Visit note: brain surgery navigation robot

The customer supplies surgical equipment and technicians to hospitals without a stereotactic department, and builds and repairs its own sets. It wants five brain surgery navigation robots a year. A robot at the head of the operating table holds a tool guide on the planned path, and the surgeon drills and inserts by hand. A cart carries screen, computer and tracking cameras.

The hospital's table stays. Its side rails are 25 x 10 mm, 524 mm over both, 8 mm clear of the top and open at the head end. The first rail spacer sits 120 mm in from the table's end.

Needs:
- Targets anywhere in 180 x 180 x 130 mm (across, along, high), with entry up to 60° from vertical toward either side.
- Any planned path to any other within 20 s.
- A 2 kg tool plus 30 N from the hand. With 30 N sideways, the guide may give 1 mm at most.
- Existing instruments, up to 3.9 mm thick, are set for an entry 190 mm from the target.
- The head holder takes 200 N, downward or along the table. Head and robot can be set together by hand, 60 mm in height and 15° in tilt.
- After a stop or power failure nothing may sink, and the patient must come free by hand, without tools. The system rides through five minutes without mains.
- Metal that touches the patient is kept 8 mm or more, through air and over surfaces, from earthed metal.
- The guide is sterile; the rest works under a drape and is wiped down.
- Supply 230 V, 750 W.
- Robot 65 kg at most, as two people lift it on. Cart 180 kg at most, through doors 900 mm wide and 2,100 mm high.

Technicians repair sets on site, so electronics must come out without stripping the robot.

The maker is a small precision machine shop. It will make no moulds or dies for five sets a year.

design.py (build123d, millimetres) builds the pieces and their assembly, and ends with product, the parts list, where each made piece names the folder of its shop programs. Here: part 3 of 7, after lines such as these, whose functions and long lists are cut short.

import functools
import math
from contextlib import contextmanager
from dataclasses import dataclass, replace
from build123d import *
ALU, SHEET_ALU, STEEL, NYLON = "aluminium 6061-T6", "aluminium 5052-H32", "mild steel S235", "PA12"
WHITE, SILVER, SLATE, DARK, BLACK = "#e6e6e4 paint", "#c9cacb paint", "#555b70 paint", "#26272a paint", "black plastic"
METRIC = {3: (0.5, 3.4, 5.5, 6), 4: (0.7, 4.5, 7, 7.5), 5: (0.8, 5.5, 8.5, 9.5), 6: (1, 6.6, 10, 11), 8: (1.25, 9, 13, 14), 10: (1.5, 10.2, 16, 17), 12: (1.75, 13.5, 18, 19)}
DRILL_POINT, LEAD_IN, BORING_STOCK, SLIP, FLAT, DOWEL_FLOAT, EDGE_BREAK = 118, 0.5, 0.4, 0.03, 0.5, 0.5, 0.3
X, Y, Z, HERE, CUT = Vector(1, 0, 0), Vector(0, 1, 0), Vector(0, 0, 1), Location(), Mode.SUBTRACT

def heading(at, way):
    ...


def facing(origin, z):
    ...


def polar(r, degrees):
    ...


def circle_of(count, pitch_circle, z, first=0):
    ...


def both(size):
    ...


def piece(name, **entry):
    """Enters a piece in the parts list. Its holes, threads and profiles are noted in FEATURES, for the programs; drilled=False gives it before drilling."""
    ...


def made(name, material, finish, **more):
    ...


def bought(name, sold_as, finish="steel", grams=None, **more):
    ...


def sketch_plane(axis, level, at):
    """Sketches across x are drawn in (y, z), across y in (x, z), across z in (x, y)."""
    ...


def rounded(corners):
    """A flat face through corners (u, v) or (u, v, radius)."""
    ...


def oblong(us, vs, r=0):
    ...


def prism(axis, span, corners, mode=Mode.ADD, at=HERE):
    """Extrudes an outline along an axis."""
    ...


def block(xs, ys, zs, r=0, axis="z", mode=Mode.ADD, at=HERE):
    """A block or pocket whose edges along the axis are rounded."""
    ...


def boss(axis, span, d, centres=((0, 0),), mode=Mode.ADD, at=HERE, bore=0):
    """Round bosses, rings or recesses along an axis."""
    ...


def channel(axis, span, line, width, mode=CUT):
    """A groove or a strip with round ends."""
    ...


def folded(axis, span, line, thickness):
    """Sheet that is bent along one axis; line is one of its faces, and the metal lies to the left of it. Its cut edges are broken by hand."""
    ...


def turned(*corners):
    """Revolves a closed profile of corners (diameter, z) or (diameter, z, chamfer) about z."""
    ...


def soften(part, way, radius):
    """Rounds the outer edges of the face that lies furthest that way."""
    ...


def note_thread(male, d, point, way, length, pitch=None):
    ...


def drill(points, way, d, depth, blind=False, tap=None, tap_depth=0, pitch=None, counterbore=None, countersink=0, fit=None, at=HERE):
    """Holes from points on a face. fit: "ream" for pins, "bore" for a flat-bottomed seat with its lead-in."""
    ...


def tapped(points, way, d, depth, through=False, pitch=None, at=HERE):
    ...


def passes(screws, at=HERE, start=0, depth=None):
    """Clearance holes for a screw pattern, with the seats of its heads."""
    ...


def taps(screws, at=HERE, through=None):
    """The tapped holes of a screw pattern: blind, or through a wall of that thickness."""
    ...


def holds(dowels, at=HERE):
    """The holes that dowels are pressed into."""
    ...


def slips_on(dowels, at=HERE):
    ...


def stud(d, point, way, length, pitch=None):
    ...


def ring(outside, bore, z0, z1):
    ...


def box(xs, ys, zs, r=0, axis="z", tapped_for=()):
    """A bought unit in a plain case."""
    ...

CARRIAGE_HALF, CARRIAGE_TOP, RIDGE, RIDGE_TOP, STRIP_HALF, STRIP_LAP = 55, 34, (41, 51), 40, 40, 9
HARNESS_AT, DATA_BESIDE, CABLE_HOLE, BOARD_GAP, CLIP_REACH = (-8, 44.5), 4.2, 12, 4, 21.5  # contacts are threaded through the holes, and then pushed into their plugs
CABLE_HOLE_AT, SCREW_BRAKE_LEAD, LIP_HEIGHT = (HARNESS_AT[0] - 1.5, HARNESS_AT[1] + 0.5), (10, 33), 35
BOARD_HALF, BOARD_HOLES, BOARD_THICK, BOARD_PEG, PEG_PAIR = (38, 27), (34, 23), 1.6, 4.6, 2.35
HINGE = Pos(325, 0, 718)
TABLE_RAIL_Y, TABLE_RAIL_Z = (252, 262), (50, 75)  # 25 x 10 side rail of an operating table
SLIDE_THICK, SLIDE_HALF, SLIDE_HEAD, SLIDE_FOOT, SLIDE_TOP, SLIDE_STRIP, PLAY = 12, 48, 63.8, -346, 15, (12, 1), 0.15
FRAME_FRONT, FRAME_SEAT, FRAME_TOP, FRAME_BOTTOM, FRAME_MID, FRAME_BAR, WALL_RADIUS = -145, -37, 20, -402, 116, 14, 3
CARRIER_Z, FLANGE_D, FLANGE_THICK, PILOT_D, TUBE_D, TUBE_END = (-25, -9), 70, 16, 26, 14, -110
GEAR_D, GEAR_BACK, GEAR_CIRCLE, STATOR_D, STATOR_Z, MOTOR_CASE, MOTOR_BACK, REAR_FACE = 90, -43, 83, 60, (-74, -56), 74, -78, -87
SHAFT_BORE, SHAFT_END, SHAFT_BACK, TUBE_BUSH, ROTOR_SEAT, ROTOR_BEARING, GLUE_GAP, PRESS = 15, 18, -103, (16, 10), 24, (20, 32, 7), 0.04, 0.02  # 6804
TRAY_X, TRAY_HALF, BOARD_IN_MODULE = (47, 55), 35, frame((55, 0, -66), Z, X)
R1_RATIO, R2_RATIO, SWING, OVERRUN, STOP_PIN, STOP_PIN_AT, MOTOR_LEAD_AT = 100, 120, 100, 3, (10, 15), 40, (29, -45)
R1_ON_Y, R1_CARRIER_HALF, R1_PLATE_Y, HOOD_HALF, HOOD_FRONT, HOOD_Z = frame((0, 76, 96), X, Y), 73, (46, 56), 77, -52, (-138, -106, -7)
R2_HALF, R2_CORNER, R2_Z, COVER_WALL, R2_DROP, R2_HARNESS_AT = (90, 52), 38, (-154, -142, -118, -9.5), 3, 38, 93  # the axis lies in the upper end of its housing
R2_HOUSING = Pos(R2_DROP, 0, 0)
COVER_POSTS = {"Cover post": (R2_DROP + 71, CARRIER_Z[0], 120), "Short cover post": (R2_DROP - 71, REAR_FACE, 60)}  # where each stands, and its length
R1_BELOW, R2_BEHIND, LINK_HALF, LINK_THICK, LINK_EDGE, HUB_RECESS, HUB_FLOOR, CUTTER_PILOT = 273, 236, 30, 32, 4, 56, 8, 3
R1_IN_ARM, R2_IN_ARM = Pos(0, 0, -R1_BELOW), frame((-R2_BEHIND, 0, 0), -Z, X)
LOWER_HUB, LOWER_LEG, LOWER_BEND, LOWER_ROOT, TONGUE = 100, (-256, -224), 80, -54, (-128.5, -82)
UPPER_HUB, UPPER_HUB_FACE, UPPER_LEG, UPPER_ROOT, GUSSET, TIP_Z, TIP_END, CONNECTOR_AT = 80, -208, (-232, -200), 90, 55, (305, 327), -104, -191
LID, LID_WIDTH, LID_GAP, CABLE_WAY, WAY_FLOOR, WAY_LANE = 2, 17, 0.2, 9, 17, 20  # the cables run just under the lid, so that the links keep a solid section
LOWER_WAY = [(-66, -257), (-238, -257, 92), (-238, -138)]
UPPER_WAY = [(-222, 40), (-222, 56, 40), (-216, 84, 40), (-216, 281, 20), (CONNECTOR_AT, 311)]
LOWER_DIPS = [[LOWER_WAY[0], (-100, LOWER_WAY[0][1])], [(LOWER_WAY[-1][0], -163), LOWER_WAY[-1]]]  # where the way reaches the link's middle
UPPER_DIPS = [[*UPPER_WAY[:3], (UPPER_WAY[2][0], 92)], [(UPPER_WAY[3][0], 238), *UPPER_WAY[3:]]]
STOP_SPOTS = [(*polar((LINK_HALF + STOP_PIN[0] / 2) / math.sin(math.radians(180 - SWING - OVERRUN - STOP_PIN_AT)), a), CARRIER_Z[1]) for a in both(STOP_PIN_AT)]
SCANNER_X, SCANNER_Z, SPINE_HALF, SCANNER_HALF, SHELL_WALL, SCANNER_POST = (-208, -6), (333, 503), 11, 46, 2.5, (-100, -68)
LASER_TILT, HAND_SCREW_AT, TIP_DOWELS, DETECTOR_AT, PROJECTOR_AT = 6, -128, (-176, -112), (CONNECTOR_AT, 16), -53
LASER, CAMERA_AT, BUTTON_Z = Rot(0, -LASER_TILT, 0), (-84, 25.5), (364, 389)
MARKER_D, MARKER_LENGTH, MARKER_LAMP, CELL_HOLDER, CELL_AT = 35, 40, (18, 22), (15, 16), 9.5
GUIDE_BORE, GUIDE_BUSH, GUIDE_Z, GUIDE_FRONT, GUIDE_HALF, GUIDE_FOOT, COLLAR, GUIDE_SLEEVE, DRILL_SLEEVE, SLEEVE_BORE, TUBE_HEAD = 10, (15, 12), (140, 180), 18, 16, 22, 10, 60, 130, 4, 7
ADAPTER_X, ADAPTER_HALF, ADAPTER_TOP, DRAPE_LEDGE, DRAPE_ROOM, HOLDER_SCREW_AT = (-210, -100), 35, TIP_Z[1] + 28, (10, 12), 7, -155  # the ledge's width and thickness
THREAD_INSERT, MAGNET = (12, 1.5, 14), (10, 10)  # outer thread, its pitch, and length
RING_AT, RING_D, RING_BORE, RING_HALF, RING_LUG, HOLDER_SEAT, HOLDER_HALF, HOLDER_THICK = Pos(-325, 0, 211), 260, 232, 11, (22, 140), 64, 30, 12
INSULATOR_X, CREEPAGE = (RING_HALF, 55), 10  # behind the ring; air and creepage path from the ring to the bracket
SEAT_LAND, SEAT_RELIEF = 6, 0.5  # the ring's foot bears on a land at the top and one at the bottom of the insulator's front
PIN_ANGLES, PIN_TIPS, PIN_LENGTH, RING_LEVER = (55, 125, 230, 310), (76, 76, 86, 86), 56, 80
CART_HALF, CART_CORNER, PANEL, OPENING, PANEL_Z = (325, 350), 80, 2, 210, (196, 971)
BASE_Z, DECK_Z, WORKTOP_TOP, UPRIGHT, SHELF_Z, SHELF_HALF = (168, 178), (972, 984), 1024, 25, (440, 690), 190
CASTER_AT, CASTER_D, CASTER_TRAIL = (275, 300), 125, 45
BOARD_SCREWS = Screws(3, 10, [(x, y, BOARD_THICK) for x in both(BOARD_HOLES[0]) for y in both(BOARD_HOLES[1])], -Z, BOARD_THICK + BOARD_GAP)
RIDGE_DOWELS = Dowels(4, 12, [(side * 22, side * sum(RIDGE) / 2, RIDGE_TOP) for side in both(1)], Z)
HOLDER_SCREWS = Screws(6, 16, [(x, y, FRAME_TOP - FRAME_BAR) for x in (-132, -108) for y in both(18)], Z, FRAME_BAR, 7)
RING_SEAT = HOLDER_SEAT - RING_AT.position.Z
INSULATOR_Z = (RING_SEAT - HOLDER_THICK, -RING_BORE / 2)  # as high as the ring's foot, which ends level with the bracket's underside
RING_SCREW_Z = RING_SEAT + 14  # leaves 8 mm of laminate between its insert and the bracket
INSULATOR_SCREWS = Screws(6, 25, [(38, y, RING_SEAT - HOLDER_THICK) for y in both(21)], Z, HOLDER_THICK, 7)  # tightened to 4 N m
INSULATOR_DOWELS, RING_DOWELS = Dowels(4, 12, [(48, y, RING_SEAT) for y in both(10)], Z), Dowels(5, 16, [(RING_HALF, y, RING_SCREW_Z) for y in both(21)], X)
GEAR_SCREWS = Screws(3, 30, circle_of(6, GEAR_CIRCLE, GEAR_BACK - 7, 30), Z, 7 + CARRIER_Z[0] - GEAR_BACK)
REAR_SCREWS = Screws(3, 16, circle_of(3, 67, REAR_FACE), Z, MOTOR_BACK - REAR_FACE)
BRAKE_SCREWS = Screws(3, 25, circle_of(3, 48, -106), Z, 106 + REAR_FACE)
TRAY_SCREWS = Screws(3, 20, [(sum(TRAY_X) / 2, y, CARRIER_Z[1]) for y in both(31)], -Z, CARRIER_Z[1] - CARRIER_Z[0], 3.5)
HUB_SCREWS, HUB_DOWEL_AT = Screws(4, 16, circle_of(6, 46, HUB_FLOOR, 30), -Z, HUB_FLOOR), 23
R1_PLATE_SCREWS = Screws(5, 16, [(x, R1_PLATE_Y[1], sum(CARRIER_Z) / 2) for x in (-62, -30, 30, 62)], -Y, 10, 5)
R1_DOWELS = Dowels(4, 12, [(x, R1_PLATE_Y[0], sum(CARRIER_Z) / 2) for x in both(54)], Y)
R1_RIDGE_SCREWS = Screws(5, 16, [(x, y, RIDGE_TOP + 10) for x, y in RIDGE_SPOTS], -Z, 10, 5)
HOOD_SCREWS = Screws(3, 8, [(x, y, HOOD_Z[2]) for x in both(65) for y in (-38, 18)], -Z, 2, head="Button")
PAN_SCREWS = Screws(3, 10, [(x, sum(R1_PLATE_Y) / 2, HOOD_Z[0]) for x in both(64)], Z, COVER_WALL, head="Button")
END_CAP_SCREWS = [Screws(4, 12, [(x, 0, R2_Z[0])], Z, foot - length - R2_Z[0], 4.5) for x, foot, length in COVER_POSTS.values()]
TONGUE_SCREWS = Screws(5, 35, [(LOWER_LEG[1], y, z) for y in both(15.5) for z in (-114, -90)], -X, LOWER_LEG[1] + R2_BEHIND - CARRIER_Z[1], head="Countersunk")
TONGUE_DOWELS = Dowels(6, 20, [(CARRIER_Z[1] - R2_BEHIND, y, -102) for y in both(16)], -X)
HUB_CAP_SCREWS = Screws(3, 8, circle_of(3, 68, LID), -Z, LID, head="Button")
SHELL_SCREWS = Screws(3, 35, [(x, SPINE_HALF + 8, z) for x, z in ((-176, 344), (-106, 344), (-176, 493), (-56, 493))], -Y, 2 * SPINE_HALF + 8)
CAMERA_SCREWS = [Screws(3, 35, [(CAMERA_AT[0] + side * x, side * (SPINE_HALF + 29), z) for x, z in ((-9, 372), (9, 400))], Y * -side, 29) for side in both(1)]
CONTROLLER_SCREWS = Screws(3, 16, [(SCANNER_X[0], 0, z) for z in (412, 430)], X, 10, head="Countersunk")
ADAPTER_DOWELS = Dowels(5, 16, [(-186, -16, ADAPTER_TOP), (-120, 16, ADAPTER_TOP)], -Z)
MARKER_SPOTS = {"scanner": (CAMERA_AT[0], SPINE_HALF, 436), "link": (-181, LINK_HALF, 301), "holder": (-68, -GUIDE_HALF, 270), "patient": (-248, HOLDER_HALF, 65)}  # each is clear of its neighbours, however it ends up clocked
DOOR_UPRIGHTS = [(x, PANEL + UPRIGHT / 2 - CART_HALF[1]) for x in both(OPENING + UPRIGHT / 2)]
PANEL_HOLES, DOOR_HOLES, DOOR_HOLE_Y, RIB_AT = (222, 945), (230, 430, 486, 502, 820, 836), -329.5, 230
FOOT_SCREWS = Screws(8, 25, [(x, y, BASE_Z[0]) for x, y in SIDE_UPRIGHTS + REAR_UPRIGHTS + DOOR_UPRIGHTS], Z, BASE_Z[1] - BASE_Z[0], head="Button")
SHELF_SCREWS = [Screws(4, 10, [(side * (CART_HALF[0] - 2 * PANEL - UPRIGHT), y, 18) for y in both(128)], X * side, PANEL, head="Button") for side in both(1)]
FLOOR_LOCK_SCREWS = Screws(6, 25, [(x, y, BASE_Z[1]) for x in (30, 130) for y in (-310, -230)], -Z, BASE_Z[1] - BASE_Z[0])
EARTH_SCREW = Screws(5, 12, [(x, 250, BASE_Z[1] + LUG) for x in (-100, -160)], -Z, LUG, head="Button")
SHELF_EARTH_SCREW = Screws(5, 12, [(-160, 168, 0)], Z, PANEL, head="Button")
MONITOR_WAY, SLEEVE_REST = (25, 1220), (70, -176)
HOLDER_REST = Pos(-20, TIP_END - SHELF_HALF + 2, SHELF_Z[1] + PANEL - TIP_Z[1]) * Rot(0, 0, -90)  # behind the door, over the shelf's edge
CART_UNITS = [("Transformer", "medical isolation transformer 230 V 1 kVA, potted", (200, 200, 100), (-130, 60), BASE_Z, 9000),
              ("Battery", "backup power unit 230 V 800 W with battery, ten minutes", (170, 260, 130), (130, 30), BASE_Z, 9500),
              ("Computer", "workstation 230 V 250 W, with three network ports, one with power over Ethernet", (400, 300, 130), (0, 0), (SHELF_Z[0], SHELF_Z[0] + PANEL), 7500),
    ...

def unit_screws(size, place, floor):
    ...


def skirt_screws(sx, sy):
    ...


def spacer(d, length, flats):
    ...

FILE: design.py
@made("Motor housing", ALU, "aluminium")
def make_motor_housing():
    seat, flange = ROTOR_BEARING[1] + GLUE_GAP, GEAR_BACK - 7
    with BuildPart() as part:
        turned((29, GEAR_BACK + 2, 0.3), (50.97, GEAR_BACK + 2, LEAD_IN), (50.97, GEAR_BACK), (GEAR_D, GEAR_BACK, 0.5), (GEAR_D, flange, 0.5), (MOTOR_CASE, flange), (MOTOR_CASE, MOTOR_BACK, 0.5),
               (STATOR_D + GLUE_GAP, MOTOR_BACK, LEAD_IN), (STATOR_D + GLUE_GAP, STATOR_Z[1]), (54, STATOR_Z[1]), (54, -52), (seat, -52, LEAD_IN), (seat, -45), (29, -45))
        passes(GEAR_SCREWS, depth=7)
        taps(REAR_SCREWS)
    return part.part


@made("Rear plate", ALU, "aluminium")
def make_rear_plate():
    seat = ROTOR_BEARING[1]
    with BuildPart() as part:
        turned((29, REAR_FACE, 0.3), (MOTOR_CASE, REAR_FACE, 0.5), (MOTOR_CASE, MOTOR_BACK, 0.3), (STATOR_D, MOTOR_BACK), (STATOR_D, MOTOR_BACK + 2, LEAD_IN), (seat, MOTOR_BACK + 2, LEAD_IN), (seat, MOTOR_BACK - 7), (29, MOTOR_BACK - 7))
        passes(REAR_SCREWS)
        taps(BRAKE_SCREWS, through=MOTOR_BACK + 2 - REAR_FACE)
        drill([(*polar(*MOTOR_LEAD_AT), REAR_FACE)], Z, 8, MOTOR_BACK + 2 - REAR_FACE)  # the stator's leads leave its end winding through it
        tapped([(COVER_POSTS["Short cover post"][0], 0, REAR_FACE)], Z, 4, MOTOR_BACK - REAR_FACE, True)
    return part.part


@made("Rotor shaft", "steel C45", "steel")
def make_rotor_shaft():
    seat, end = ROTOR_BEARING[0] + 0.01, SHAFT_END - GLUE_GAP
    with BuildPart() as part:
        turned((SHAFT_BORE, SHAFT_BACK + TUBE_BUSH[1]), (TUBE_BUSH[0], SHAFT_BACK + TUBE_BUSH[1]), (TUBE_BUSH[0], SHAFT_BACK, 0.2), (end, SHAFT_BACK, 0.2), (end, -88), (seat, -88, 0.3), (seat, MOTOR_BACK), (ROTOR_SEAT - 0.6, MOTOR_BACK, 0.3), (ROTOR_SEAT - 0.6, -52, 0.3),
               (seat, -52), (seat, -28, 0.3), (end, -28), (end, -18.5, 0.3), (SHAFT_BORE, -18.5))
    return part.part


FRAMELESS = "frameless brushless motor 48 V 60 W, 60 x 18, 0.55 N m"
RING_BRAKE = "spring-applied ring brake 24 V, 0.7 N m"
RING_ENCODER = "dual ring encoder 5 V, BiSS on RS-422: 17 bit on the motor, 19 bit with two opposed heads on the output"


@bought("Stator", FRAMELESS, "copper", 190)
def make_stator():
    with BuildPart() as part:
        boss("z", STATOR_Z, STATOR_D, bore=37)
        boss("z", STATOR_Z, 5, circle_of(12, 45, 0), CUT)
    return part.part


@bought("Rotor", FRAMELESS, grams=65)
def make_rotor():
    return ring(36, ROTOR_SEAT - 0.6 + GLUE_GAP, STATOR_Z[0] + 1, STATOR_Z[1] - 1)


@bought("Rotor bearing outer", "BEARING 6804")
def make_rotor_bearing_outer():
    return ring(ROTOR_BEARING[1], 23.9, 0, ROTOR_BEARING[2])


@bought("Rotor bearing inner", "BEARING 6804")
def make_rotor_bearing_inner():
    return ring(23.8, ROTOR_BEARING[0], 0, ROTOR_BEARING[2])


@bought("Brake", RING_BRAKE, "blackened steel", 140)
def make_brake():
    with BuildPart() as part:
        turned((21, REAR_FACE - 12), (56, REAR_FACE - 12), (56, REAR_FACE), (41, REAR_FACE), (41, REAR_FACE - 4.2), (21, REAR_FACE - 4.2))
        passes(BRAKE_SCREWS, start=7)
    return part.part


@bought("Brake disc", RING_BRAKE, grams=22)
def make_brake_disc():
    with BuildPart() as part:
        turned((SHAFT_END, REAR_FACE - 10), (20.6, REAR_FACE - 10), (20.6, REAR_FACE - 4), (40, REAR_FACE - 4), (40, REAR_FACE - 1), (SHAFT_END, REAR_FACE - 1))
    return part.part


@bought("Encoder head", RING_ENCODER, "green plastic", 12)
def make_encoder_head():
    with BuildPart() as part:
        boss("z", (-106, -104), 56, bore=TUBE_D + 2)
        boss("z", (-104, REAR_FACE - 12), 7, BRAKE_SCREWS.points)
        passes(BRAKE_SCREWS, depth=7)
    return part.part


@bought("Motor ring", "magnetic encoder ring 18 x 30", "blackened steel", 8)
def make_motor_ring():
    return ring(30, SHAFT_END, -103, -100)


@bought("Output ring", "magnetic encoder ring 14 x 30", "blackened steel", 9)
def make_output_ring():
    return ring(30, TUBE_D + GLUE_GAP, TUBE_END, TUBE_END + 3)


@bought("Lip seal", "radial lip seal 70 x 80 x 5, FKM", "black rubber", material="rubber FKM")
def make_lip_seal():
    with BuildPart() as part:
        turned((80, 0), (80, -5), (77.5, -5), (77.5, -1.2), (73, -1.2), (71.5, -4), (FLANGE_D - 0.4, -3.5), (72, 0))
    return part.part


@made("Board tray", ALU, "aluminium")
def make_board_tray():
    with BuildPart() as part:
        block((TRAY_X[0], TRAY_X[1] - BOARD_GAP), both(TRAY_HALF), (-105, CARRIER_Z[0]))
        for side in both(1):
            block(TRAY_X, sorted((side * (BOARD_HALF[1] + 0.5), side * TRAY_HALF)), (CARRIER_Z[0] - 16, CARRIER_Z[0]))
        taps(BOARD_SCREWS, BOARD_IN_MODULE, TRAY_X[1] - BOARD_GAP - TRAY_X[0])
        taps(TRAY_SCREWS)
    return part.part


def module_seat():
    drill([(0, 0, CARRIER_Z[1])], -Z, 80, 5, fit="bore")
    drill([(0, 0, CARRIER_Z[1])], -Z, 76, CARRIER_Z[1] - CARRIER_Z[0], fit="bore")
    taps(GEAR_SCREWS)
    passes(TRAY_SCREWS)
    tapped(STOP_SPOTS, -Z, 6, 11)


@bought("Stop pin", "stop pin 10 x 15 with M6 stud and hexagon socket, stainless", "stainless steel", 11)
def make_stop_pin():  # the link meets it 3 degrees past the end of its swing
    with BuildPart() as part:
        turned((0, 0), (STOP_PIN[0], 0), (*STOP_PIN, 1), (0, STOP_PIN[1]))
        stud(6, (0, 0, 0), -Z, 9)
    return part.part

@made("R1 carrier", ALU, "aluminium")
def make_r1_carrier():
    with BuildPart() as part:
        prism("z", CARRIER_Z, [(-R1_CARRIER_HALF, HOOD_FRONT + 4, 7), (R1_CARRIER_HALF, HOOD_FRONT + 4, 7), (R1_CARRIER_HALF, R1_PLATE_Y[0]), (-R1_CARRIER_HALF, R1_PLATE_Y[0])])
        module_seat()
        taps(R1_PLATE_SCREWS)
        holds(R1_DOWELS)
        taps(HOOD_SCREWS)
    return part.part


@made("R1 side plate", ALU, "aluminium")
def make_r1_side_plate():
    with BuildPart() as part:
        block(both(R1_CARRIER_HALF), R1_PLATE_Y, (HOOD_Z[0] + COVER_WALL, CARRIER_Z[1]))
        passes(R1_PLATE_SCREWS)
        passes(R1_RIDGE_SCREWS, R1_ON_Y.inverse())
        slips_on(R1_DOWELS)
        slips_on(RIDGE_DOWELS, R1_ON_Y.inverse())
        drill([(CABLE_HOLE_AT[0], -CABLE_HOLE_AT[1], RIDGE_TOP + 10)], -Z, CABLE_HOLE, 10, at=R1_ON_Y.inverse())
        taps(PAN_SCREWS)
    return part.part


def r1_shell(zs, closed, wall):
    """Hood or pan: three walls and one end, open toward the beam."""
    with BuildPart() as part:
        prism("z", zs, [(-HOOD_HALF, HOOD_FRONT, 10), (HOOD_HALF, HOOD_FRONT, 10), (HOOD_HALF, R1_PLATE_Y[1]), (-HOOD_HALF, R1_PLATE_Y[1])])
        fillet(part.faces().sort_by(Axis.Z)[-1 if closed > 0 else 0].edges().filter_by(lambda e: e.center().Y < R1_PLATE_Y[1] - 1), wall)
        block(both(HOOD_HALF - COVER_WALL), (HOOD_FRONT + COVER_WALL, 99), [z - closed * wall for z in zs], 7, mode=CUT)
        if closed > 0:
            block(both(FLANGE_D / 2 + 1), (-FLANGE_D / 2 - 1, 199), zs, FLANGE_D / 2 + 0.9, mode=CUT)  # open, so that the hood slides off under the link
            boss("z", (CARRIER_Z[1], zs[1]), STOP_PIN[0] + 1, STOP_SPOTS, CUT)
        else:
            boss("z", (zs[0], zs[0] + wall), 5, [(x, HOOD_FRONT + 12) for x in both(HOOD_HALF - 14)], CUT)  # drains
        passes(HOOD_SCREWS if closed > 0 else PAN_SCREWS)
    return part.part


@made("R1 hood", NYLON, WHITE)
def make_r1_hood():
    return r1_shell((HOOD_Z[1] + 0.8, HOOD_Z[2]), 1, HOOD_Z[2] - CARRIER_Z[1])


@made("R1 pan", NYLON, WHITE)
def make_r1_pan():
    return r1_shell(HOOD_Z[:2], -1, COVER_WALL)


def r2_section(zs, inset=0, mode=Mode.ADD):
    block(both(R2_HALF[0] - inset), both(R2_HALF[1] - inset), zs, R2_CORNER - inset, mode=mode, at=R2_HOUSING)


@made("R2 carrier", ALU, WHITE)
def make_r2_carrier():
    with BuildPart() as part:
        r2_section(CARRIER_Z, COVER_WALL + 0.3)
        block((R2_HARNESS_AT - 9, R2_HARNESS_AT + 9), both(7), CARRIER_Z, 5.5, mode=CUT)  # harness
        module_seat()
        taps(TONGUE_SCREWS, R2_IN_ARM.inverse(), CARRIER_Z[1] - CARRIER_Z[0])
        slips_on(TONGUE_DOWELS, R2_IN_ARM.inverse())
        tapped([(COVER_POSTS["Cover post"][0], 0, CARRIER_Z[0])], Z, 4, 10)
    return part.part


@made("R2 cover", NYLON, WHITE)
def make_r2_cover():
    with BuildPart() as part:
        r2_section(R2_Z[2:])
        r2_section((R2_Z[2], CARRIER_Z[0] - 3), COVER_WALL, CUT)
        r2_section((CARRIER_Z[0] - 3, CARRIER_Z[0]), COVER_WALL + 1.5, CUT)  # ledge that bears on the carrier
        r2_section((CARRIER_Z[0], R2_Z[3]), COVER_WALL, CUT)
        r2_section((R2_Z[2], R2_Z[2] + 3.3), COVER_WALL / 2 - 0.2, CUT)
    return part.part


@made("Light band", NYLON, "#6f9cf0 plastic")
def make_light_band():
    with BuildPart() as part:
        r2_section(R2_Z[1:3])
        r2_section((R2_Z[1] - 3, R2_Z[2] + 3), COVER_WALL / 2)
        r2_section((-199, 0), COVER_WALL, CUT)
    return part.part


@made("R2 end cap", NYLON, WHITE)
def make_r2_end_cap():
    with BuildPart() as part:
        r2_section(R2_Z[:2])
        soften(part, -Z, 3)
        r2_section((R2_Z[0] + COVER_WALL, R2_Z[1]), COVER_WALL, CUT)
        r2_section((R2_Z[1] - 3.3, R2_Z[1]), COVER_WALL / 2 - 0.2, CUT)
        block(both(52), both(34), (R2_Z[0], R2_Z[0] + 0.8), 6, mode=CUT, at=R2_HOUSING)
        for screws in END_CAP_SCREWS:
            boss("z", (R2_Z[0] + 1, R2_Z[0] + screws.grip), 11, screws.points)
            passes(screws)
    return part.part


for post_name, (_, _, post_length) in COVER_POSTS.items():
    bought(post_name, f"hexagon spacer M4 x {post_length}, male and female", "aluminium")(functools.partial(spacer, 4, post_length, 7))


@bought("Band lamp", "blue LED strip 24 V 2 W, self-adhesive", "white plastic", 6)
def make_band_lamp():
    return box(both(48), (0, 1.5), both(5))


# ================================================================ LINKS
def hub_features(at, thick, tail, level):
    """Pilot, screw recess and cable groove of a link's hub, in its module's frame; the cables leave it at that level."""
    boss("z", (HUB_FLOOR, thick), HUB_RECESS, mode=CUT, at=at)
    block((-tail, -20), both(6.5), (level - CABLE_WAY / 2, thick), 5.4, mode=CUT, at=at)
    drill([(0, 0, 0)], Z, PILOT_D, HUB_FLOOR, fit="bore", at=at)
    drill([(HUB_DOWEL_AT, 0, HUB_FLOOR)], -Z, 4.05, HUB_FLOOR, fit="ream", at=at)
    passes(HUB_SCREWS, at)
    taps(HUB_CAP_SCREWS, at * Pos(0, 0, thick))


def flank_edges(part):
    return part.edges().filter_by(lambda e: abs(e.center().Y) > LINK_HALF - 0.1)


def run_outs(spots):
    """Where the rounded edges of a link run out, short of its hub."""
    section = rounded([(0, LINK_HALF - LINK_EDGE - 1), (CUTTER_PILOT, LINK_HALF - LINK_EDGE - 1), (CUTTER_PILOT, LINK_HALF, LINK_EDGE), (CUTTER_PILOT + LINK_EDGE + 1, LINK_HALF), (0, LINK_HALF + 1)])
    with Locations(*[Pos(x, 0, z) * Rot(turn, 0, 0) for x, z in spots for turn in (0, 180)]):
        add(Solid.revolve(section, 360, Axis.Y), mode=CUT)


def cable_way(way, dips):
    """With the rebate for its lid"""
    channel("y", (LINK_HALF - LID, LINK_HALF), way, LID_WIDTH + 2 * LID_GAP)
    channel("y", (WAY_FLOOR, LINK_HALF), way, CABLE_WAY)
    for dip in dips:
        channel("y", (-CABLE_WAY / 2, LINK_HALF), dip, CABLE_WAY)


@made("Lower link", ALU, WHITE)
def make_lower_link():
    back, bottom, top, (outer, inner) = CARRIER_Z[1] - R2_BEHIND, -R1_BELOW, LINK_THICK - R1_BELOW, LOWER_LEG
    with BuildPart() as part:
        prism("y", both(LINK_HALF), [(LOWER_ROOT, bottom), (-188, bottom, 30), (outer, bottom + 69, 30), (outer, TONGUE[0]), (back, TONGUE[0]), (back, TONGUE[1]), (inner, TONGUE[1]), (inner, top, LOWER_BEND), (LOWER_ROOT, top)])
        fillet(flank_edges(part).filter_by(lambda e: e.center().X < LOWER_ROOT - 1 and (e.center().Z < TONGUE[0] - 1 or e.center().X > inner - 1)), LINK_EDGE)
        block((LOWER_ROOT, 0), both(LINK_HALF), (bottom, top))
        boss("z", (bottom, top), LOWER_HUB)
        fillet(part.edges().filter_by(Axis.Z).filter_by(lambda e: -45 < e.center().X < -35), 9)
        run_outs([(LOWER_ROOT, bottom - CUTTER_PILOT), (LOWER_ROOT, top + CUTTER_PILOT)])
        cable_way(LOWER_WAY, LOWER_DIPS)
        block((back - 2, back + 15), both(7), (TONGUE[0] - 9, TONGUE[1]), 5.4, mode=CUT)
        hub_features(R1_IN_ARM, LINK_THICK, 72, LOWER_WAY[0][1] + R1_BELOW)
        passes(TONGUE_SCREWS)
        holds(TONGUE_DOWELS)
    return part.part


@made("Upper link", ALU, WHITE)
def make_upper_link():
    (outer, inner), (under, seat) = UPPER_LEG, TIP_Z
    with BuildPart() as part:
        prism("y", both(LINK_HALF), [(outer, UPPER_ROOT), (outer, seat, 30), (TIP_END, seat, 5), (TIP_END, under, 5), (inner, under, GUSSET), (inner, UPPER_ROOT)])
        fillet(flank_edges(part).filter_by(lambda e: e.center().Z > UPPER_ROOT + 1), LINK_EDGE)
        prism("y", both(LINK_HALF), [(-R2_BEHIND, 0), (-R2_BEHIND, 52, 20), (outer, 75, 20), (outer, UPPER_ROOT), (inner, UPPER_ROOT), (inner, 75, 20), (UPPER_HUB_FACE, 56, 12), (UPPER_HUB_FACE, 0)])
        boss("x", (-R2_BEHIND, UPPER_HUB_FACE), UPPER_HUB)
        fillet(part.edges().filter_by(Axis.X).filter_by(lambda e: 24 < e.center().Z < 30), 9)
        run_outs([(outer - CUTTER_PILOT, UPPER_ROOT), (inner + CUTTER_PILOT, UPPER_ROOT)])
        cable_way(UPPER_WAY, UPPER_DIPS)
        hub_features(R2_IN_ARM, R2_BEHIND + UPPER_HUB_FACE, 48, UPPER_WAY[0][0] + R2_BEHIND)
        drill([(CONNECTOR_AT, 0, seat)], -Z, 10, seat - UPPER_WAY[-1][1], True)
        drill([(*DETECTOR_AT, seat)], -Z, 4.1, seat - UPPER_WAY[-1][1], True)
        drill([(HAND_SCREW_AT, 0, seat)], -Z, METRIC[8][1], seat - under)
        drill([(x, 0, seat) for x in TIP_DOWELS], -Z, 5, 11, True, fit="ream")
        tapped([MARKER_SPOTS["link"]], -Y, 6, 11)
    return part.part


def lid(way):
    """It is let in flush, and bonded with silicone, which a blade cuts."""
    with BuildPart() as part:
        channel("y", (LINK_HALF - LID, LINK_HALF), way, LID_WIDTH, Mode.ADD)
    return part.part


@made("Lower lid", SHEET_ALU, WHITE)
def make_lower_lid():
    return lid(LOWER_WAY)


@made("Upper lid", SHEET_ALU, WHITE)
def make_upper_lid():
    return lid(UPPER_WAY)


def hub_cap(tail):
    """It is bedded in silicone sealant."""
    with BuildPart() as part:
        boss("z", (0, LID), UPPER_HUB - 2)
        block((-tail, 0), both(12), (0, LID), 4)
        passes(HUB_CAP_SCREWS)
    return part.part


@made("Lower hub cap", SHEET_ALU, WHITE)
def make_lower_hub_cap():
    return hub_cap(76)


@made("Upper hub cap", SHEET_ALU, WHITE)
def make_upper_hub_cap():
    return hub_cap(51)


# ================================================================ SCANNER AND TOOL GUIDE
def along(line, z):
    """Where a line through the centre of rotation reaches that height."""
    way = heading(line, Z)
    return way * (z / way.Z)


def tip_seat():
    """The holes for the link's dowels, which scanner and sterile adapter share."""
    drill([(x, 0, TIP_Z[1]) for x in TIP_DOWELS], Z, 5 + SLIP, 8, True, fit="ream")


def insert_seat(point, way):
    d, pitch, length = THREAD_INSERT
    tapped([point], way, d, length, pitch=pitch)


@made("Scanner spine", ALU, SLATE)
def make_scanner_spine():
    (rear, front), (low, high) = SCANNER_X, SCANNER_Z
    thick = both(SPINE_HALF)
    with BuildPart() as part:
        prism("y", thick, [(rear, TIP_Z[1], 6), (TIP_END - 2, TIP_Z[1]), (TIP_END + 8, low, 10), (front, low, 8), (front, high, 8), (-46, high, 6), (-80, 565, 12), (-106, 565, 8), (-114, 558, 8), (-192, 555, 22), (-246, 478, 18), (rear, 446, 20)])
        prism("y", thick, [(-218, 481, 5), (-180, 533, 10), (-100, 536, 8), (-96, high, 5), (-186, high, 8), (-205, 471, 5)], CUT)
        for xs, top in (((rear + 10, SCANNER_POST[0]), 458), ((SCANNER_POST[1], front - 8), high - 18)):
            block(xs, thick, (low + 18, top), 6, "y", CUT)
        drill([along(LASER, low) - heading(LASER, Z)], heading(LASER, Z), 6, 21)
        drill([(PROJECTOR_AT, 0, low)], Z, 14, 18)
        drill([(CONNECTOR_AT, 0, TIP_Z[1])], Z, 10, low + 20 - TIP_Z[1])
        tip_seat()
        tapped([(HAND_SCREW_AT, 0, TIP_Z[1])], Z, 8, 16)
        drill([(rear, 0, z) for z in BUTTON_Z], X, 12, 11)
        tapped([MARKER_SPOTS["scanner"]], -Y, 6, 11)
        passes(SHELL_SCREWS, start=8)
        for screws in CAMERA_SCREWS:
            taps(screws)
        passes(CONTROLLER_SCREWS)
    return part.part


def shell_body(side, inset):
    (rear, front), (low, high), out = SCANNER_X, SCANNER_Z, SCANNER_HALF - inset
    with BuildPart() as body:
        block((rear + 2 + inset, front - inset), sorted((side * SPINE_HALF, side * out)), (low + inset, high - inset), 16 - inset, "y")
        soften(body, Y * side, 9 - inset)
        with BuildSketch(sketch_plane("y", side * (out - 7), HERE)):
            add(rounded(oblong((rear - 30, -80 + inset), (high - 36 - inset, high + 30), 12)))
        with BuildSketch(sketch_plane("y", side * (out + 1), HERE)):
            add(rounded(oblong((rear - 38, -72 + inset), (high - 44 - inset, high + 38), 20)))
        loft(mode=CUT)
    return body.part


def scanner_shell(side):
    outside, inside = shell_body(side, 0), shell_body(side, SHELL_WALL)
    spots = [(x, z) for x, _, z in SHELL_SCREWS.points]
    with BuildPart() as part:
        add(inside)
        boss("y", both(99), 11, spots, CUT)
        room = part.part
        add(outside, mode=Mode.REPLACE)
        add(room, mode=CUT)
        boss("z", (SCANNER_Z[0], SCANNER_Z[0] + 5), 19, [(CAMERA_AT[0], side * CAMERA_AT[1])], CUT)
        if side > 0:
            boss("y", (SPINE_HALF + 8, 99), 6.5, spots, CUT)
            boss("y", (SPINE_HALF, 99), MARKER_D + 1, [MARKER_SPOTS["scanner"][::2]], CUT)
            passes(SHELL_SCREWS, depth=8)
        else:
            boss("y", (-SPINE_HALF - 8, -SPINE_HALF), 4, spots, CUT)  # for heat-set inserts
    return part.part


@made("Near shell", NYLON, WHITE)
def make_near_shell():
    return scanner_shell(-1)


@made("Far shell", NYLON, WHITE)
def make_far_shell():
    return scanner_shell(1)


@bought("Scanner camera", "industrial camera 12 V 3 W, 29 x 29 x 42, with lens", BLACK, 75)
def make_scanner_camera():
    with BuildPart() as part:
        block([CAMERA_AT[0] + x for x in both(14.5)], (SPINE_HALF, SPINE_HALF + 29), (365, 407), 2)
        boss("z", (SCANNER_Z[0] + 5, 365), 22, [CAMERA_AT])
        passes(CAMERA_SCREWS[1])
    return part.part


@bought("Projector", "fringe projector module 12 V 6 W", BLACK, 70)
def make_projector():
    with BuildPart() as part:
        boss("z", (1, 18), 14 - GLUE_GAP)
        boss("z", (18, 24), 16)
        block(both(10), both(12), (24, 66), 2)
    return part.part


@bought("Laser", "laser pointer module 5 V 1 mW, class 2, 6 x 20", "brass", 3)
def make_laser():
    return ring(6 - GLUE_GAP, 0, 0, 20)


@bought("Scanner computer", "embedded vision computer 24 V 12 W, with Ethernet, in its case", "aluminium", 160)
def make_scanner_computer():
    return box((SCANNER_X[0] + 10, -112), both(16), (406, 450), 3, "y", [CONTROLLER_SCREWS])


@bought("Tool detector", "magnetic proximity sensor 24 V, 2 mT, 4 mm barrel", "stainless steel")
def make_tool_detector():  # in the link's seat; it feels the tool holder's magnet through the adapter
    return ring(4, 0, -8.2, -0.2)


@piece("Holder magnet", bought="MAGNET 10x10")
def make_holder_magnet():
    return ring(MAGNET[0], 0, 0, MAGNET[1])


@made("Sterile adapter", "PPSU", "#d9b878 plastic")
def make_sterile_adapter():  # the drape's adhesive window seals on its ledge, so that no film lies in a seat; every hole is blind, and it insulates the guide from the arm
    (rear, front), (ledge, thick), seat = ADAPTER_X, DRAPE_LEDGE, TIP_Z[1]
    with BuildPart() as part:
        block(ADAPTER_X, both(ADAPTER_HALF), (seat, seat + thick), ledge + 3)
        block((rear + ledge, front - ledge), both(ADAPTER_HALF - ledge), (seat + thick, ADAPTER_TOP), 3)
        drill([(CONNECTOR_AT, 0, seat)], Z, 11, 14, True)  # covers the link's connector
        tip_seat()
        slips_on(ADAPTER_DOWELS)
        insert_seat((HAND_SCREW_AT, 0, seat), Z)
        insert_seat((HOLDER_SCREW_AT, 0, ADAPTER_TOP), -Z)
    return part.part


@bought("Thread insert", "threaded insert M8 in M12x1.5, 14 long, slotted, stainless", "stainless steel")
def make_thread_insert():  # takes a hand screw in plastic
    d, pitch, length = THREAD_INSERT
    with BuildPart() as part:
        turned((8, -length), (d, -length, 0.8), (d, 0), (8, 0))
        block(both(d), both(0.6), (-1.5, 0), mode=CUT)
        note_thread(True, d, (0, 0, 0), -Z, length, pitch)
        note_thread(False, 8, (0, 0, 0), -Z, length)
    return part.part


@made("Tool holder", ALU, "aluminium")
def make_tool_holder():  # goes onto the sterile adapter, wholly outside the drape, and is sterilised in hydrogen peroxide
    (low, high), seat, top = GUIDE_Z, ADAPTER_TOP, ADAPTER_TOP + GUIDE_FOOT
    heel, toe = ADAPTER_X[0] + DRAPE_LEDGE[0], ADAPTER_X[1] + DRAPE_ROOM
    with BuildPart() as part:
        prism("y", both(GUIDE_HALF), [(heel, seat), (toe, seat, 6.2), (toe, 290, 20), (-32, low, 10), (GUIDE_FRONT, low, 3), (GUIDE_FRONT, high, 3), (-18, high, 10), (-58, 290, 30), (-58, top, 24), (heel, top)])
        block((heel, ADAPTER_X[1] - DRAPE_LEDGE[0]), both(ADAPTER_HALF - DRAPE_LEDGE[0]), (seat, top))
        drill([(0, 0, high)], -Z, GUIDE_BUSH[0], high - low, fit="ream")
        tapped([(GUIDE_FRONT, 0, (low + high) / 2)], -X, 4, GUIDE_FRONT - GUIDE_BUSH[0] / 2 + 0.5, True)
        tapped([(0, GUIDE_HALF, (low + high) / 2)], -Y, 4, GUIDE_HALF - GUIDE_BUSH[0] / 2 + 0.5, True)
        drill([(HOLDER_SCREW_AT, 0, top)], -Z, METRIC[8][1], GUIDE_FOOT)
        drill([(*DETECTOR_AT, seat)], Z, MAGNET[0] + 0.1, MAGNET[1] + 0.5, True)
        holds(ADAPTER_DOWELS)
        tapped([MARKER_SPOTS["holder"]], Y, 6, 11)
    return part.part


@bought("Guide bush", "drill bush DIN 179, 10 x 15 x 12, hardened stainless", "stainless steel")
def make_guide_bush():  # 10 H7 guide bore
    return ring(GUIDE_BUSH[0], GUIDE_BORE + 0.03, 0, GUIDE_BUSH[1])


@bought("Sleeve plunger", "ball spring plunger M4 x 9, 12 N, stainless", "stainless steel")
def make_sleeve_plunger():  # its drag keeps a sleeve from sliding when the thumb screw is open
    with BuildPart() as part:
        turned((0, 0), (1.2, 0), (2.4, 0.6), (4, 0.6, 0.4), (4, 9.6, 0.4), (0, 9.6))
        note_thread(True, 4, (0, 0, 0.6), Z, 9)
    return part.part


@made("Guide sleeve", "stainless steel 316", "stainless steel")
def make_guide_sleeve():  # for tools to 3.9 mm; a depth stop is its head
    with BuildPart() as part:
        boss("z", (-GUIDE_SLEEVE, 0), GUIDE_BORE)
        for z, way, seat in ((0, -Z, TUBE_HEAD), (-GUIDE_SLEEVE, Z, 0)):
            drill([(0, 0, z)], way, SLEEVE_BORE, GUIDE_SLEEVE / 2, countersink=seat, fit="ream")
    return part.part


@made("Drill sleeve", "stainless steel 316", "stainless steel")
def make_drill_sleeve():  # takes the guide sleeve's place to reach the bone, where its sharp rim bites; it has a head and a hand-set collar
    with BuildPart() as part:
        boss("z", (-DRILL_SLEEVE, 0), GUIDE_BORE, bore=SLEEVE_BORE)
        drill([(0, 0, -DRILL_SLEEVE)], Z, SLEEVE_BORE, 5, countersink=GUIDE_BORE - 0.6)
    return part.part


@bought("Probe tube", "stereotactic reducing tube 4 x 63 with a 7 mm countersunk head, bore 1.35", "stainless steel")
def make_probe_tube():  # for 1.3 mm probes and leads; it lies flush, so that they too enter 190 from the target, and a push on its tip lifts it out
    bore, d, tip = 1.35, SLEEVE_BORE - 0.04, -GUIDE_SLEEVE - 3
    with BuildPart() as part:
        turned((bore, tip), (d, tip, 0.3), (d, (d - TUBE_HEAD) / 2), (TUBE_HEAD, 0), (bore, 0, 0.5))
    return part.part


@bought("Drill tube", "stereotactic reducing tube 3.85 x 125 with head, bore 2.15", "stainless steel")
def make_drill_tube():  # for 2.1 mm drills and needles, whose depth is set from the bone
    bore, d, tip = 2.15, SLEEVE_BORE - 0.15, 5 - DRILL_SLEEVE
    with BuildPart() as part:
        turned((bore, tip), (d, tip, 0.3), (d, 0), (GUIDE_BORE, 0), (GUIDE_BORE, 3, 0.5), (bore, 3, 0.5))
    return part.part


@bought("Depth stop", "shaft collar DIN 705, 10 x 20 x 10, stainless", "stainless steel")
def make_depth_stop():
    with BuildPart() as part:
        boss("z", (-COLLAR, 0), 20, bore=GUIDE_BORE)
        tapped([(10, 0, -COLLAR / 2)], -X, 5, 6, True)
    return part.part


@bought("Hand screw", "star knob 36 mm with M8 x 35 stud, stainless", "stainless steel", 70)
def make_hand_screw():  # 3 N m by hand clamps 1900 N
    with BuildPart() as part:
        turned((0, -14), (36, -14, 2), (36, -5, 1), (18, -3), (18, 0), (0, 0))
        boss("z", (-14, -3), 10, circle_of(6, 41, 0), CUT)
        stud(8, (0, 0, 0), Z, 35)
    return part.part


def thumb_screw(d, length):
    with BuildPart() as part:
        turned((0, length), (4 * d, length, 0.5), (4 * d, length + d - 0.5, 0.5), (0, length + d - 0.5))
        stud(d, (0, 0, 0), Z, length)
    return part.part


@bought("Sleeve screw", "knurled thumb screw DIN 653 M4 x 20, stainless", "stainless steel", 8)
def make_sleeve_screw():  # clamps the sleeve in the tool holder
    return thumb_screw(4, 20)


@bought("Collar screw", "knurled thumb screw DIN 653 M5 x 12, stainless", "stainless steel", 12)
def make_collar_screw():
    return thumb_screw(5, 12)


@bought("Shelf screw", "knurled thumb screw DIN 653 M8 x 14, stainless", "stainless steel", 50)
def make_shelf_screw():  # keeps adapter and tool holder on their shelf in the cart
    return thumb_screw(8, 14)


@bought("Tip connector", "keyed hybrid connector 10 mm, 4 poles and 4 shielded Ethernet pairs, plug and socket", "chrome", 10)
def make_tip_connector():  # the socket is bonded in the link and the plug sits in the scanner; both are drawn as one
    return ring(10 - GLUE_GAP, 0, 0, 22)


@bought("Scanner button", "push button 12 mm, 24 V, flush", BLACK, 5)
def make_scanner_button():
    with BuildPart() as part:
        turned((0, -11), (12 - GLUE_GAP, -11), (12 - GLUE_GAP, 0), (17, 0), (17, 2.5, 1), (0, 2.5))
    return part.part


@made("Marker body", ALU, DARK)
def make_marker_body():  # lamp, reticle and lens are bonded in for good, and the body is calibrated after it is screwed home with thread locker
    seat = 24 + GLUE_GAP
    with BuildPart() as part:
        turned((0, -9), (6, -9, 0.7), (6, -2.5), (4.5, -2.5), (4.5, 0), (MARKER_D, 0, 1), (MARKER_D, MARKER_LENGTH, 1), (28 + GLUE_GAP, MARKER_LENGTH, LEAD_IN), (28 + GLUE_GAP, 24),
               (seat, 24), (seat, MARKER_LAMP[0]), (0, MARKER_LAMP[0]))
        drill([(MARKER_D / 2, 0, CELL_AT)], -X, CELL_HOLDER[0], CELL_HOLDER[1] + 9, True)
        drill([(-4, 0, MARKER_LAMP[0])], -Z, 4, 3)  # the lamp's leads
        note_thread(True, 6, (0, 0, -9), Z, 6.5)
    return part.part


CELL_CASE = "sealed panel holder for a CR1/3N cell, whose screw cap is its switch"  # z points out of the body's side


@bought("Cell holder", CELL_CASE, BLACK, 3)
def make_cell_holder():
    d, depth = CELL_HOLDER
    with BuildPart() as part:
        turned((0, -depth), (d - GLUE_GAP, -depth, 0.5), (d - GLUE_GAP, 0), (13, 0), (13, -4), (12, -4), (12, -14.8), (0, -14.8))
        note_thread(False, 13, (0, 0, 0), -Z, 4, 0.5)
    return part.part


@bought("Cell cap", CELL_CASE, BLACK, 2)
def make_cell_cap():
    with BuildPart() as part:
        turned((0, 0), (CELL_HOLDER[0], 0), (CELL_HOLDER[0], 5, 0.8), (0, 5))
        stud(13, (0, 0, 0), -Z, 4, 0.5)
    return part.part


@bought("Marker cell", "lithium cell CR1/3N 3 V, 170 mAh, 60 mA continuous", "stainless steel", 3)
def make_marker_cell():
    return ring(11.6, 0, -14.8, -4)


@bought("Marker lamp", "infrared LED module 850 nm, 3 V 0.03 W", "green plastic", 3)
def make_marker_lamp():  # 17 hours on a cell
    return ring(24, 0, *MARKER_LAMP)


@bought("Marker glass", "engraved glass reticle 24 x 2", "clear", material="glass")
def make_marker_glass():
    return ring(24, 0, MARKER_LAMP[1], 24)


@bought("Marker lens", "fisheye lens 4 mm, 28 mm barrel", BLACK, 22)
def make_marker_lens():
    with BuildPart() as part:
        boss("z", (24, MARKER_LENGTH + 10), 28)
        soften(part, Z, 9)
    return part.part


# ================================================================ HEAD HOLDER
@made("Head bracket", ALU, SILVER)
def make_head_bracket():
    nose, back = (RING_AT.position.X + x for x in (INSULATOR_X[0] + CREEPAGE + PLAY, INSULATOR_X[1]))
    under = HOLDER_SEAT - HOLDER_THICK
    with BuildPart() as part:
        prism("y", both(HOLDER_HALF), [(nose, HOLDER_SEAT), (nose, under), (back, under, 60), (-230, 46, 60), (-150, FRAME_TOP), (-70, FRAME_TOP), (-70, FRAME_TOP + 9, 4),
                                       (back + 18, HOLDER_SEAT + 12, 8), (back + 4, HOLDER_SEAT, 9)])
        taps(HOLDER_SCREWS)
        passes(INSULATOR_SCREWS, RING_AT)
        holds(INSULATOR_DOWELS, RING_AT)
        tapped([MARKER_SPOTS["patient"]], -Y, 6, 11)
    return part.part


@made("Insulator", "phenolic laminate", "#b8b8b4 plastic")
def make_insulator():
    low, high = INSULATOR_Z
    with BuildPart() as part:
        block(INSULATOR_X, both(HOLDER_HALF), INSULATOR_Z, 2)
        block((RING_HALF + CREEPAGE, 99), both(99), (low - 1, RING_SEAT), mode=CUT)  # leaves a lip in front of the bracket, behind the ring's foot
        block((RING_HALF, RING_HALF + SEAT_RELIEF), both(HOLDER_HALF), (low + SEAT_LAND, high - SEAT_LAND), mode=CUT)
        insert_seat((RING_HALF + SEAT_RELIEF, 0, RING_SCREW_Z), X)
        slips_on(RING_DOWELS, Pos(SEAT_RELIEF, 0, 0))
        taps(INSULATOR_SCREWS)
        slips_on(INSULATOR_DOWELS)
    return part.part


def pin_place(angle, radius):
    """On the ring, with z pointing outward."""
    return facing((0, *polar(radius, angle)), (0, *polar(1, angle)))


@made("Head ring", ALU, SILVER)
def make_head_ring():  # one lever screw frees it, with the patient, whatever the arm and the power do
    with BuildPart() as part:
        boss("x", both(RING_HALF), RING_D)
        block(both(RING_HALF), both(HOLDER_HALF - 2), (INSULATOR_Z[0], 0))
        block(both(RING_HALF), both(RING_LUG[0]), (0, RING_LUG[1]), 3, "x")
        fillet(part.edges().filter_by(Axis.X).filter_by(lambda e: RING_BORE / 2 < abs(e.center().Z) < RING_D / 2), 7)
        boss("x", both(RING_HALF), RING_BORE, mode=CUT)
        drill([(RING_HALF, 0, RING_SCREW_Z)], -X, METRIC[8][1], 2 * RING_HALF)
        holds(RING_DOWELS)
        for angle in PIN_ANGLES:
            tapped([(0, 0, 0)], -Z, 8, (RING_D - RING_BORE) / 2 + 0.5, True, at=pin_place(angle, RING_D / 2))
    return part.part


RING_CLAMP = f"flat ratcheting clamping lever M8 x 35, {RING_LEVER} mm, stainless"  # lifted, the handle swings back without the screw; it is left level, out of the way of head and arm


@bought("Ring lever", RING_CLAMP, "stainless steel", 90)
def make_ring_lever():  # pulled to 7 N m
    with BuildPart() as part:
        boss("z", (10, 26), 21)
        prism("y", both(7), [(0, 16), (RING_LEVER, 19, 3), (RING_LEVER, 26, 3), (0, 26)])
        boss("z", (10, 14), 16, mode=CUT)
        boss("z", (14, 26), 9, mode=CUT)
    return part.part


@bought("Ring lever screw", RING_CLAMP, "stainless steel", 40)
def make_ring_lever_screw():
    with BuildPart() as part:
        turned((0, 0), (16, 0), (16, 14), (9, 14), (9, 26, 0.5), (0, 26))
        stud(8, (0, 0, 0), -Z, 35)
    return part.part


@bought("Skull pin", "titanium skull pin M8 x 56 for a stereotactic ring", "titanium", 14)
def make_skull_pin():
    with BuildPart() as part:
        turned((0, 0), (0.8, 0), (6, 8), (6, 20), (8, 20, 0.8), (8, PIN_LENGTH - 3), (6, PIN_LENGTH - 3), (6, PIN_LENGTH), (14, PIN_LENGTH, 0.5), (14, PIN_LENGTH + 7, 1), (0, PIN_LENGTH + 7))
        note_thread(True, 8, (0, 0, 20), Z, PIN_LENGTH - 23)
    return part.part


# ================================================================ THE TABLE THAT CARRIES THE ROBOT, AND A HEAD PHANTOM
HEAD_SECTIONS = [(-72, 8, -16, 2), (-64, 31, -45, 31), (-42, 57, -80, 63), (-10, 72, -98, 82), (25, 76, -103, 89), (60, 73, -99, 85), (95, 64, -88, 92), (122, 56, -83, 80), (145, 54, -83, 46), (188, 58, -86, 42)]
NOSE_SECTIONS = [(40, 5, 84), (64, 11, 98), (84, 17, 110), (96, 14, 90)]
TABLE, TABLE_END, TABLE_HALF, TABLE_TOP_Z, TABLE_COLUMN = "operating table with side rails", (305, 1456, 2250), 244, (755, 800, 838), 1120


@bought("Head phantom", "hollow head phantom", "#d9d9dc plastic", 1500)
def make_head_phantom():
    with BuildPart() as part:
        for x, half, low, high in HEAD_SECTIONS:
            with BuildSketch(Plane.YZ.offset(x)), Locations((0, (low + high) / 2)):
                Ellipse((high - low) / 2, half, rotation=90)
        loft()
        for x, half, high in NOSE_SECTIONS:
            with BuildSketch(Plane.YZ.offset(x)), Locations((0, high - 20)):
                Ellipse(20, half, rotation=90)
        loft()
        boss("x", (186, 204), 136, [(0, -18)])
        with Locations(*[pin_place(a, r) for a, r in zip(PIN_ANGLES, PIN_TIPS)]):
            add(Solid.revolve(Face(Wire.make_polygon([(0, 0, 0), (0.4, 0, 0), (3, 0, 8), (3, 0, 30), (0, 0, 30)])), 360, Axis.Z), mode=CUT)
    return part.part


@bought("Table base", TABLE, SILVER, 190000)
def make_table_base():
    with BuildPart() as part:
        block((735, 1470), both(225), (0, 135), 50)
        soften(part, Z, 10)
        x, y, c = 120, 110, 52
        prism("z", (135, 480), [(TABLE_COLUMN + u, v) for u, v in ((c - x, -y), (x - c, -y), (x, c - y), (x, y - c), (x - c, y), (c - x, y), (-x, y - c), (-x, c - y))])
        boss("z", (480, TABLE_TOP_Z[0]), 158, [(TABLE_COLUMN, 0)])
    return part.part


@bought("Table top", TABLE, "#1d1d1f plastic", 45000)
def make_table_top():
    with BuildPart() as part:
        block(TABLE_END[::2], both(TABLE_HALF), TABLE_TOP_Z[::2], 8, "x")
        block((TABLE_END[0], TABLE_END[0] + 55), both(100), TABLE_TOP_Z[:2], mode=CUT)  # socket for the head section
        block((TABLE_END[1] - 5, TABLE_END[1] + 5), both(299), (TABLE_TOP_Z[1], 899), mode=CUT)
    return part.part

@bought("Table rail", TABLE, "stainless steel", 3900)
def make_table_rail():
    low, high = (z + HINGE.position.Z for z in TABLE_RAIL_Z)
    with BuildPart() as part:
        block((262, TABLE_END[2]), both(5), (low, high))
        boss("y", (5, 13), 14, [(x, (low + high) / 2) for x in (425, 1000, 1512, 2087)])
    return part.part


# ================================================================ CART
def cart_outline(grow, r=None):
    return oblong(both(CART_HALF[0] + grow), both(CART_HALF[1] + grow), r or CART_CORNER + grow)


def pass_units(floor):
    for _, _, size, place, stands_on, _ in CART_UNITS:
        if stands_on == floor:
            passes(unit_screws(size, place, stands_on))


@made("Base plate", STEEL, "#3a3b3e paint")
def make_base_plate():
    with BuildPart() as part:
        prism("z", BASE_Z, cart_outline(-PANEL))
        passes(FOOT_SCREWS)
        passes(FLOOR_LOCK_SCREWS)
        pass_units(BASE_Z)
        taps(EARTH_SCREW, through=BASE_Z[1] - BASE_Z[0])
        drill([(x, y, BASE_Z[1]) for x in both(CASTER_AT[0]) for y in both(CASTER_AT[1])], -Z, 12.5, BASE_Z[1] - BASE_Z[0])
        for sx in both(1):
            for sy in both(1):
                taps(skirt_screws(sx, sy), through=BASE_Z[1] - BASE_Z[0])
    return part.part


def skirt_body(inset):
    with BuildPart() as body:
        for z, grow in ((PANEL_Z[0] - 1, 2.5), (140, 11), (50, 11)):
            with BuildSketch(Plane.XY.offset(z)):
                add(rounded(cart_outline(grow - inset)))
        loft(ruled=True)
    return body.part


def skirt(sx, sy):
    outside, inside, screws = skirt_body(0), skirt_body(4), skirt_screws(sx, sy)
    with BuildPart() as part:
        add(outside)
        add(inside, mode=CUT)
        for x, y, _ in screws.points:
            on_side = abs(x) > CART_HALF[0] - 30
            block(sorted((x - sx * 12, sx * (CART_HALF[0] + 1))) if on_side else (x - 15, x + 15), (y - 15, y + 15) if on_side else sorted((y - sy * 12, sy * (CART_HALF[1] + 1))), (BASE_Z[1], BASE_Z[1] + 4))
        prism("x", sorted((sx * 0.3, sx * 399)), [(-399, 199), (-399, 132), (-165, 132, 30), (-70, 56, 20), (150, 56, 20), (200, 132, 20), (399, 132), (399, 199)], Mode.INTERSECT)
        block(both(399), sorted((sy * 0.3, sy * 399)), (0, 199), mode=Mode.INTERSECT)
        if sy < 0:  # toe recess, and way for the pedal
            prism("y", (-399, -CART_HALF[1] + 1.9), [(-215, 176, 2), (-58, 176, 4), (-95, 146, 10), (-140, 146, 10)] if sx < 0 else oblong((35, 140), (99, 161), 6), CUT)
        passes(screws)
    return part.part


@made("Front left skirt", NYLON, WHITE)
def make_front_left_skirt():
    return skirt(-1, -1)


@made("Front right skirt", NYLON, WHITE)
def make_front_right_skirt():
    return skirt(1, -1)


@made("Rear left skirt", NYLON, WHITE)
def make_rear_left_skirt():
    return skirt(-1, 1)


@made("Rear right skirt", NYLON, WHITE)
def make_rear_right_skirt():
    return skirt(1, 1)


CASTER, FLOOR_LOCK = "twin-wheel swivel castor 125 mm, M12 stem, 100 kg", "pedal floor lock for trolleys, 168 mm high"


@bought("Caster stem", CASTER, grams=120)
def make_caster_stem():
    with BuildPart() as part:
        turned((0, 105), (20, 105), (20, 160), (40, 160), (40, BASE_Z[0]), (0, BASE_Z[0]))
        stud(12, (0, 0, BASE_Z[0]), Z, 28)
    return part.part


@bought("Caster body", CASTER, "white plastic", 330)
def make_caster_body():
    with BuildPart() as part:
        boss("x", both(20), CASTER_D - 12, [(CASTER_TRAIL, CASTER_D / 2)])
        boss("z", (CASTER_D / 2, 159.9), 39)
        boss("z", (104.9, 199), 20.1, mode=CUT)
        boss("x", both(20), 12.1, [(CASTER_TRAIL, CASTER_D / 2)], CUT)
    return part.part


@bought("Caster wheels", CASTER, "white plastic", 330)
def make_caster_wheels():
    with BuildPart() as part:
        turned((0, -42), (84, -42), (92, -44), (106, -43), (106, -20.2), (12, -20.2), (12, 20.2), (106, 20.2), (106, 43), (92, 44), (84, 42), (0, 42))
    return part.part


@bought("Caster tyre", CASTER, "black rubber", 110)
def make_caster_tyre():
    with BuildPart() as part:
        turned((106, -10.5), (CASTER_D, -10.5, 3), (CASTER_D, 10.5, 3), (106, 10.5))
    return part.part


@bought("Floor lock", FLOOR_LOCK, "blackened steel", 1400)
def make_floor_lock():
    with BuildPart() as part:
        block((15, 145), (-325, -215), (BASE_Z[0] - 16, BASE_Z[0]), 8)
        prism("x", (35, 125), [(-315, 152), (-345, 100, 10), (-320, 70, 10), (-235, 70, 10), (-225, 152)])
        boss("z", (58, 70), 70, [(80, -270)])
        taps(FLOOR_LOCK_SCREWS, through=16)
    return part.part


@bought("Floor lock pedal", FLOOR_LOCK, SILVER, 350)
def make_floor_lock_pedal():
    with BuildPart() as part:
        block((0, 165), (-415, -365), (74, 90), 7, "x")
        block((22, 135), (-420, -385), (58, 75), 7, "x")
        for xs in ((27, 35), (125, 133)):
            prism("x", xs, [(-375, 80), (-310, 85, 8), (-310, 110, 8), (-375, 88)])
    return part.part


def upright(heights, offset=0):
    with BuildPart() as part:
        block(both(UPRIGHT / 2), both(UPRIGHT / 2), (BASE_Z[1], DECK_Z[0]))
        tapped([(UPRIGHT / 2, offset, z) for z in heights], -X, 4, UPRIGHT, True)
        tapped([(0, 0, BASE_Z[1])], Z, 8, 18)
        tapped([(0, 0, DECK_Z[0])], -Z, 6, 19)
    return part.part


@made("Upright", ALU, "aluminium")
def make_upright():
    return upright(sorted((*PANEL_HOLES, *(z + 18 for z in SHELF_Z))))


@made("Door post", ALU, "aluminium")
def make_door_post():
    return upright(DOOR_HOLES, DOOR_HOLE_Y - DOOR_UPRIGHTS[0][1])


def shelf(z):
    half = CART_HALF[0] - PANEL - UPRIGHT
    with BuildPart() as part:
        folded("y", both(SHELF_HALF), [(-half, z + 32), (-half, z, 2 * PANEL), (half, z, 2 * PANEL), (half, z + 32)], PANEL)
        for screws in SHELF_SCREWS:
            passes(screws, Pos(0, 0, z))
        pass_units((z, z + PANEL))
        passes(SHELF_EARTH_SCREW, Pos(0, 0, z))
        if z == SHELF_Z[1]:  # where the tool holder is stowed, and the drill sleeve hangs
            drill([(HAND_SCREW_AT, 0, TIP_Z[1])], -Z, METRIC[8][1], PANEL, at=HOLDER_REST)
            drill([(*SLEEVE_REST, z + PANEL)], -Z, GUIDE_BORE + 0.5, PANEL)
    return part.part


@made("Computer shelf", "galvanised steel DX51D", "zinc steel")
def make_computer_shelf():
    return shelf(SHELF_Z[0])


@made("Supply shelf", "galvanised steel DX51D", "zinc steel")
def make_supply_shelf():
    return shelf(SHELF_Z[1])


def cart_unit(size, place, floor):
    xs, ys = ([place[k] + v for v in both(size[k] / 2)] for k in (0, 1))
    return box(xs, ys, (floor[1], floor[1] + size[2]), 6, tapped_for=[unit_screws(size, place, floor)])


for unit_name, sold_as, size, place, floor, grams in CART_UNITS:
    bought(unit_name, sold_as, "#70747a paint", grams)(functools.partial(cart_unit, size, place, floor))
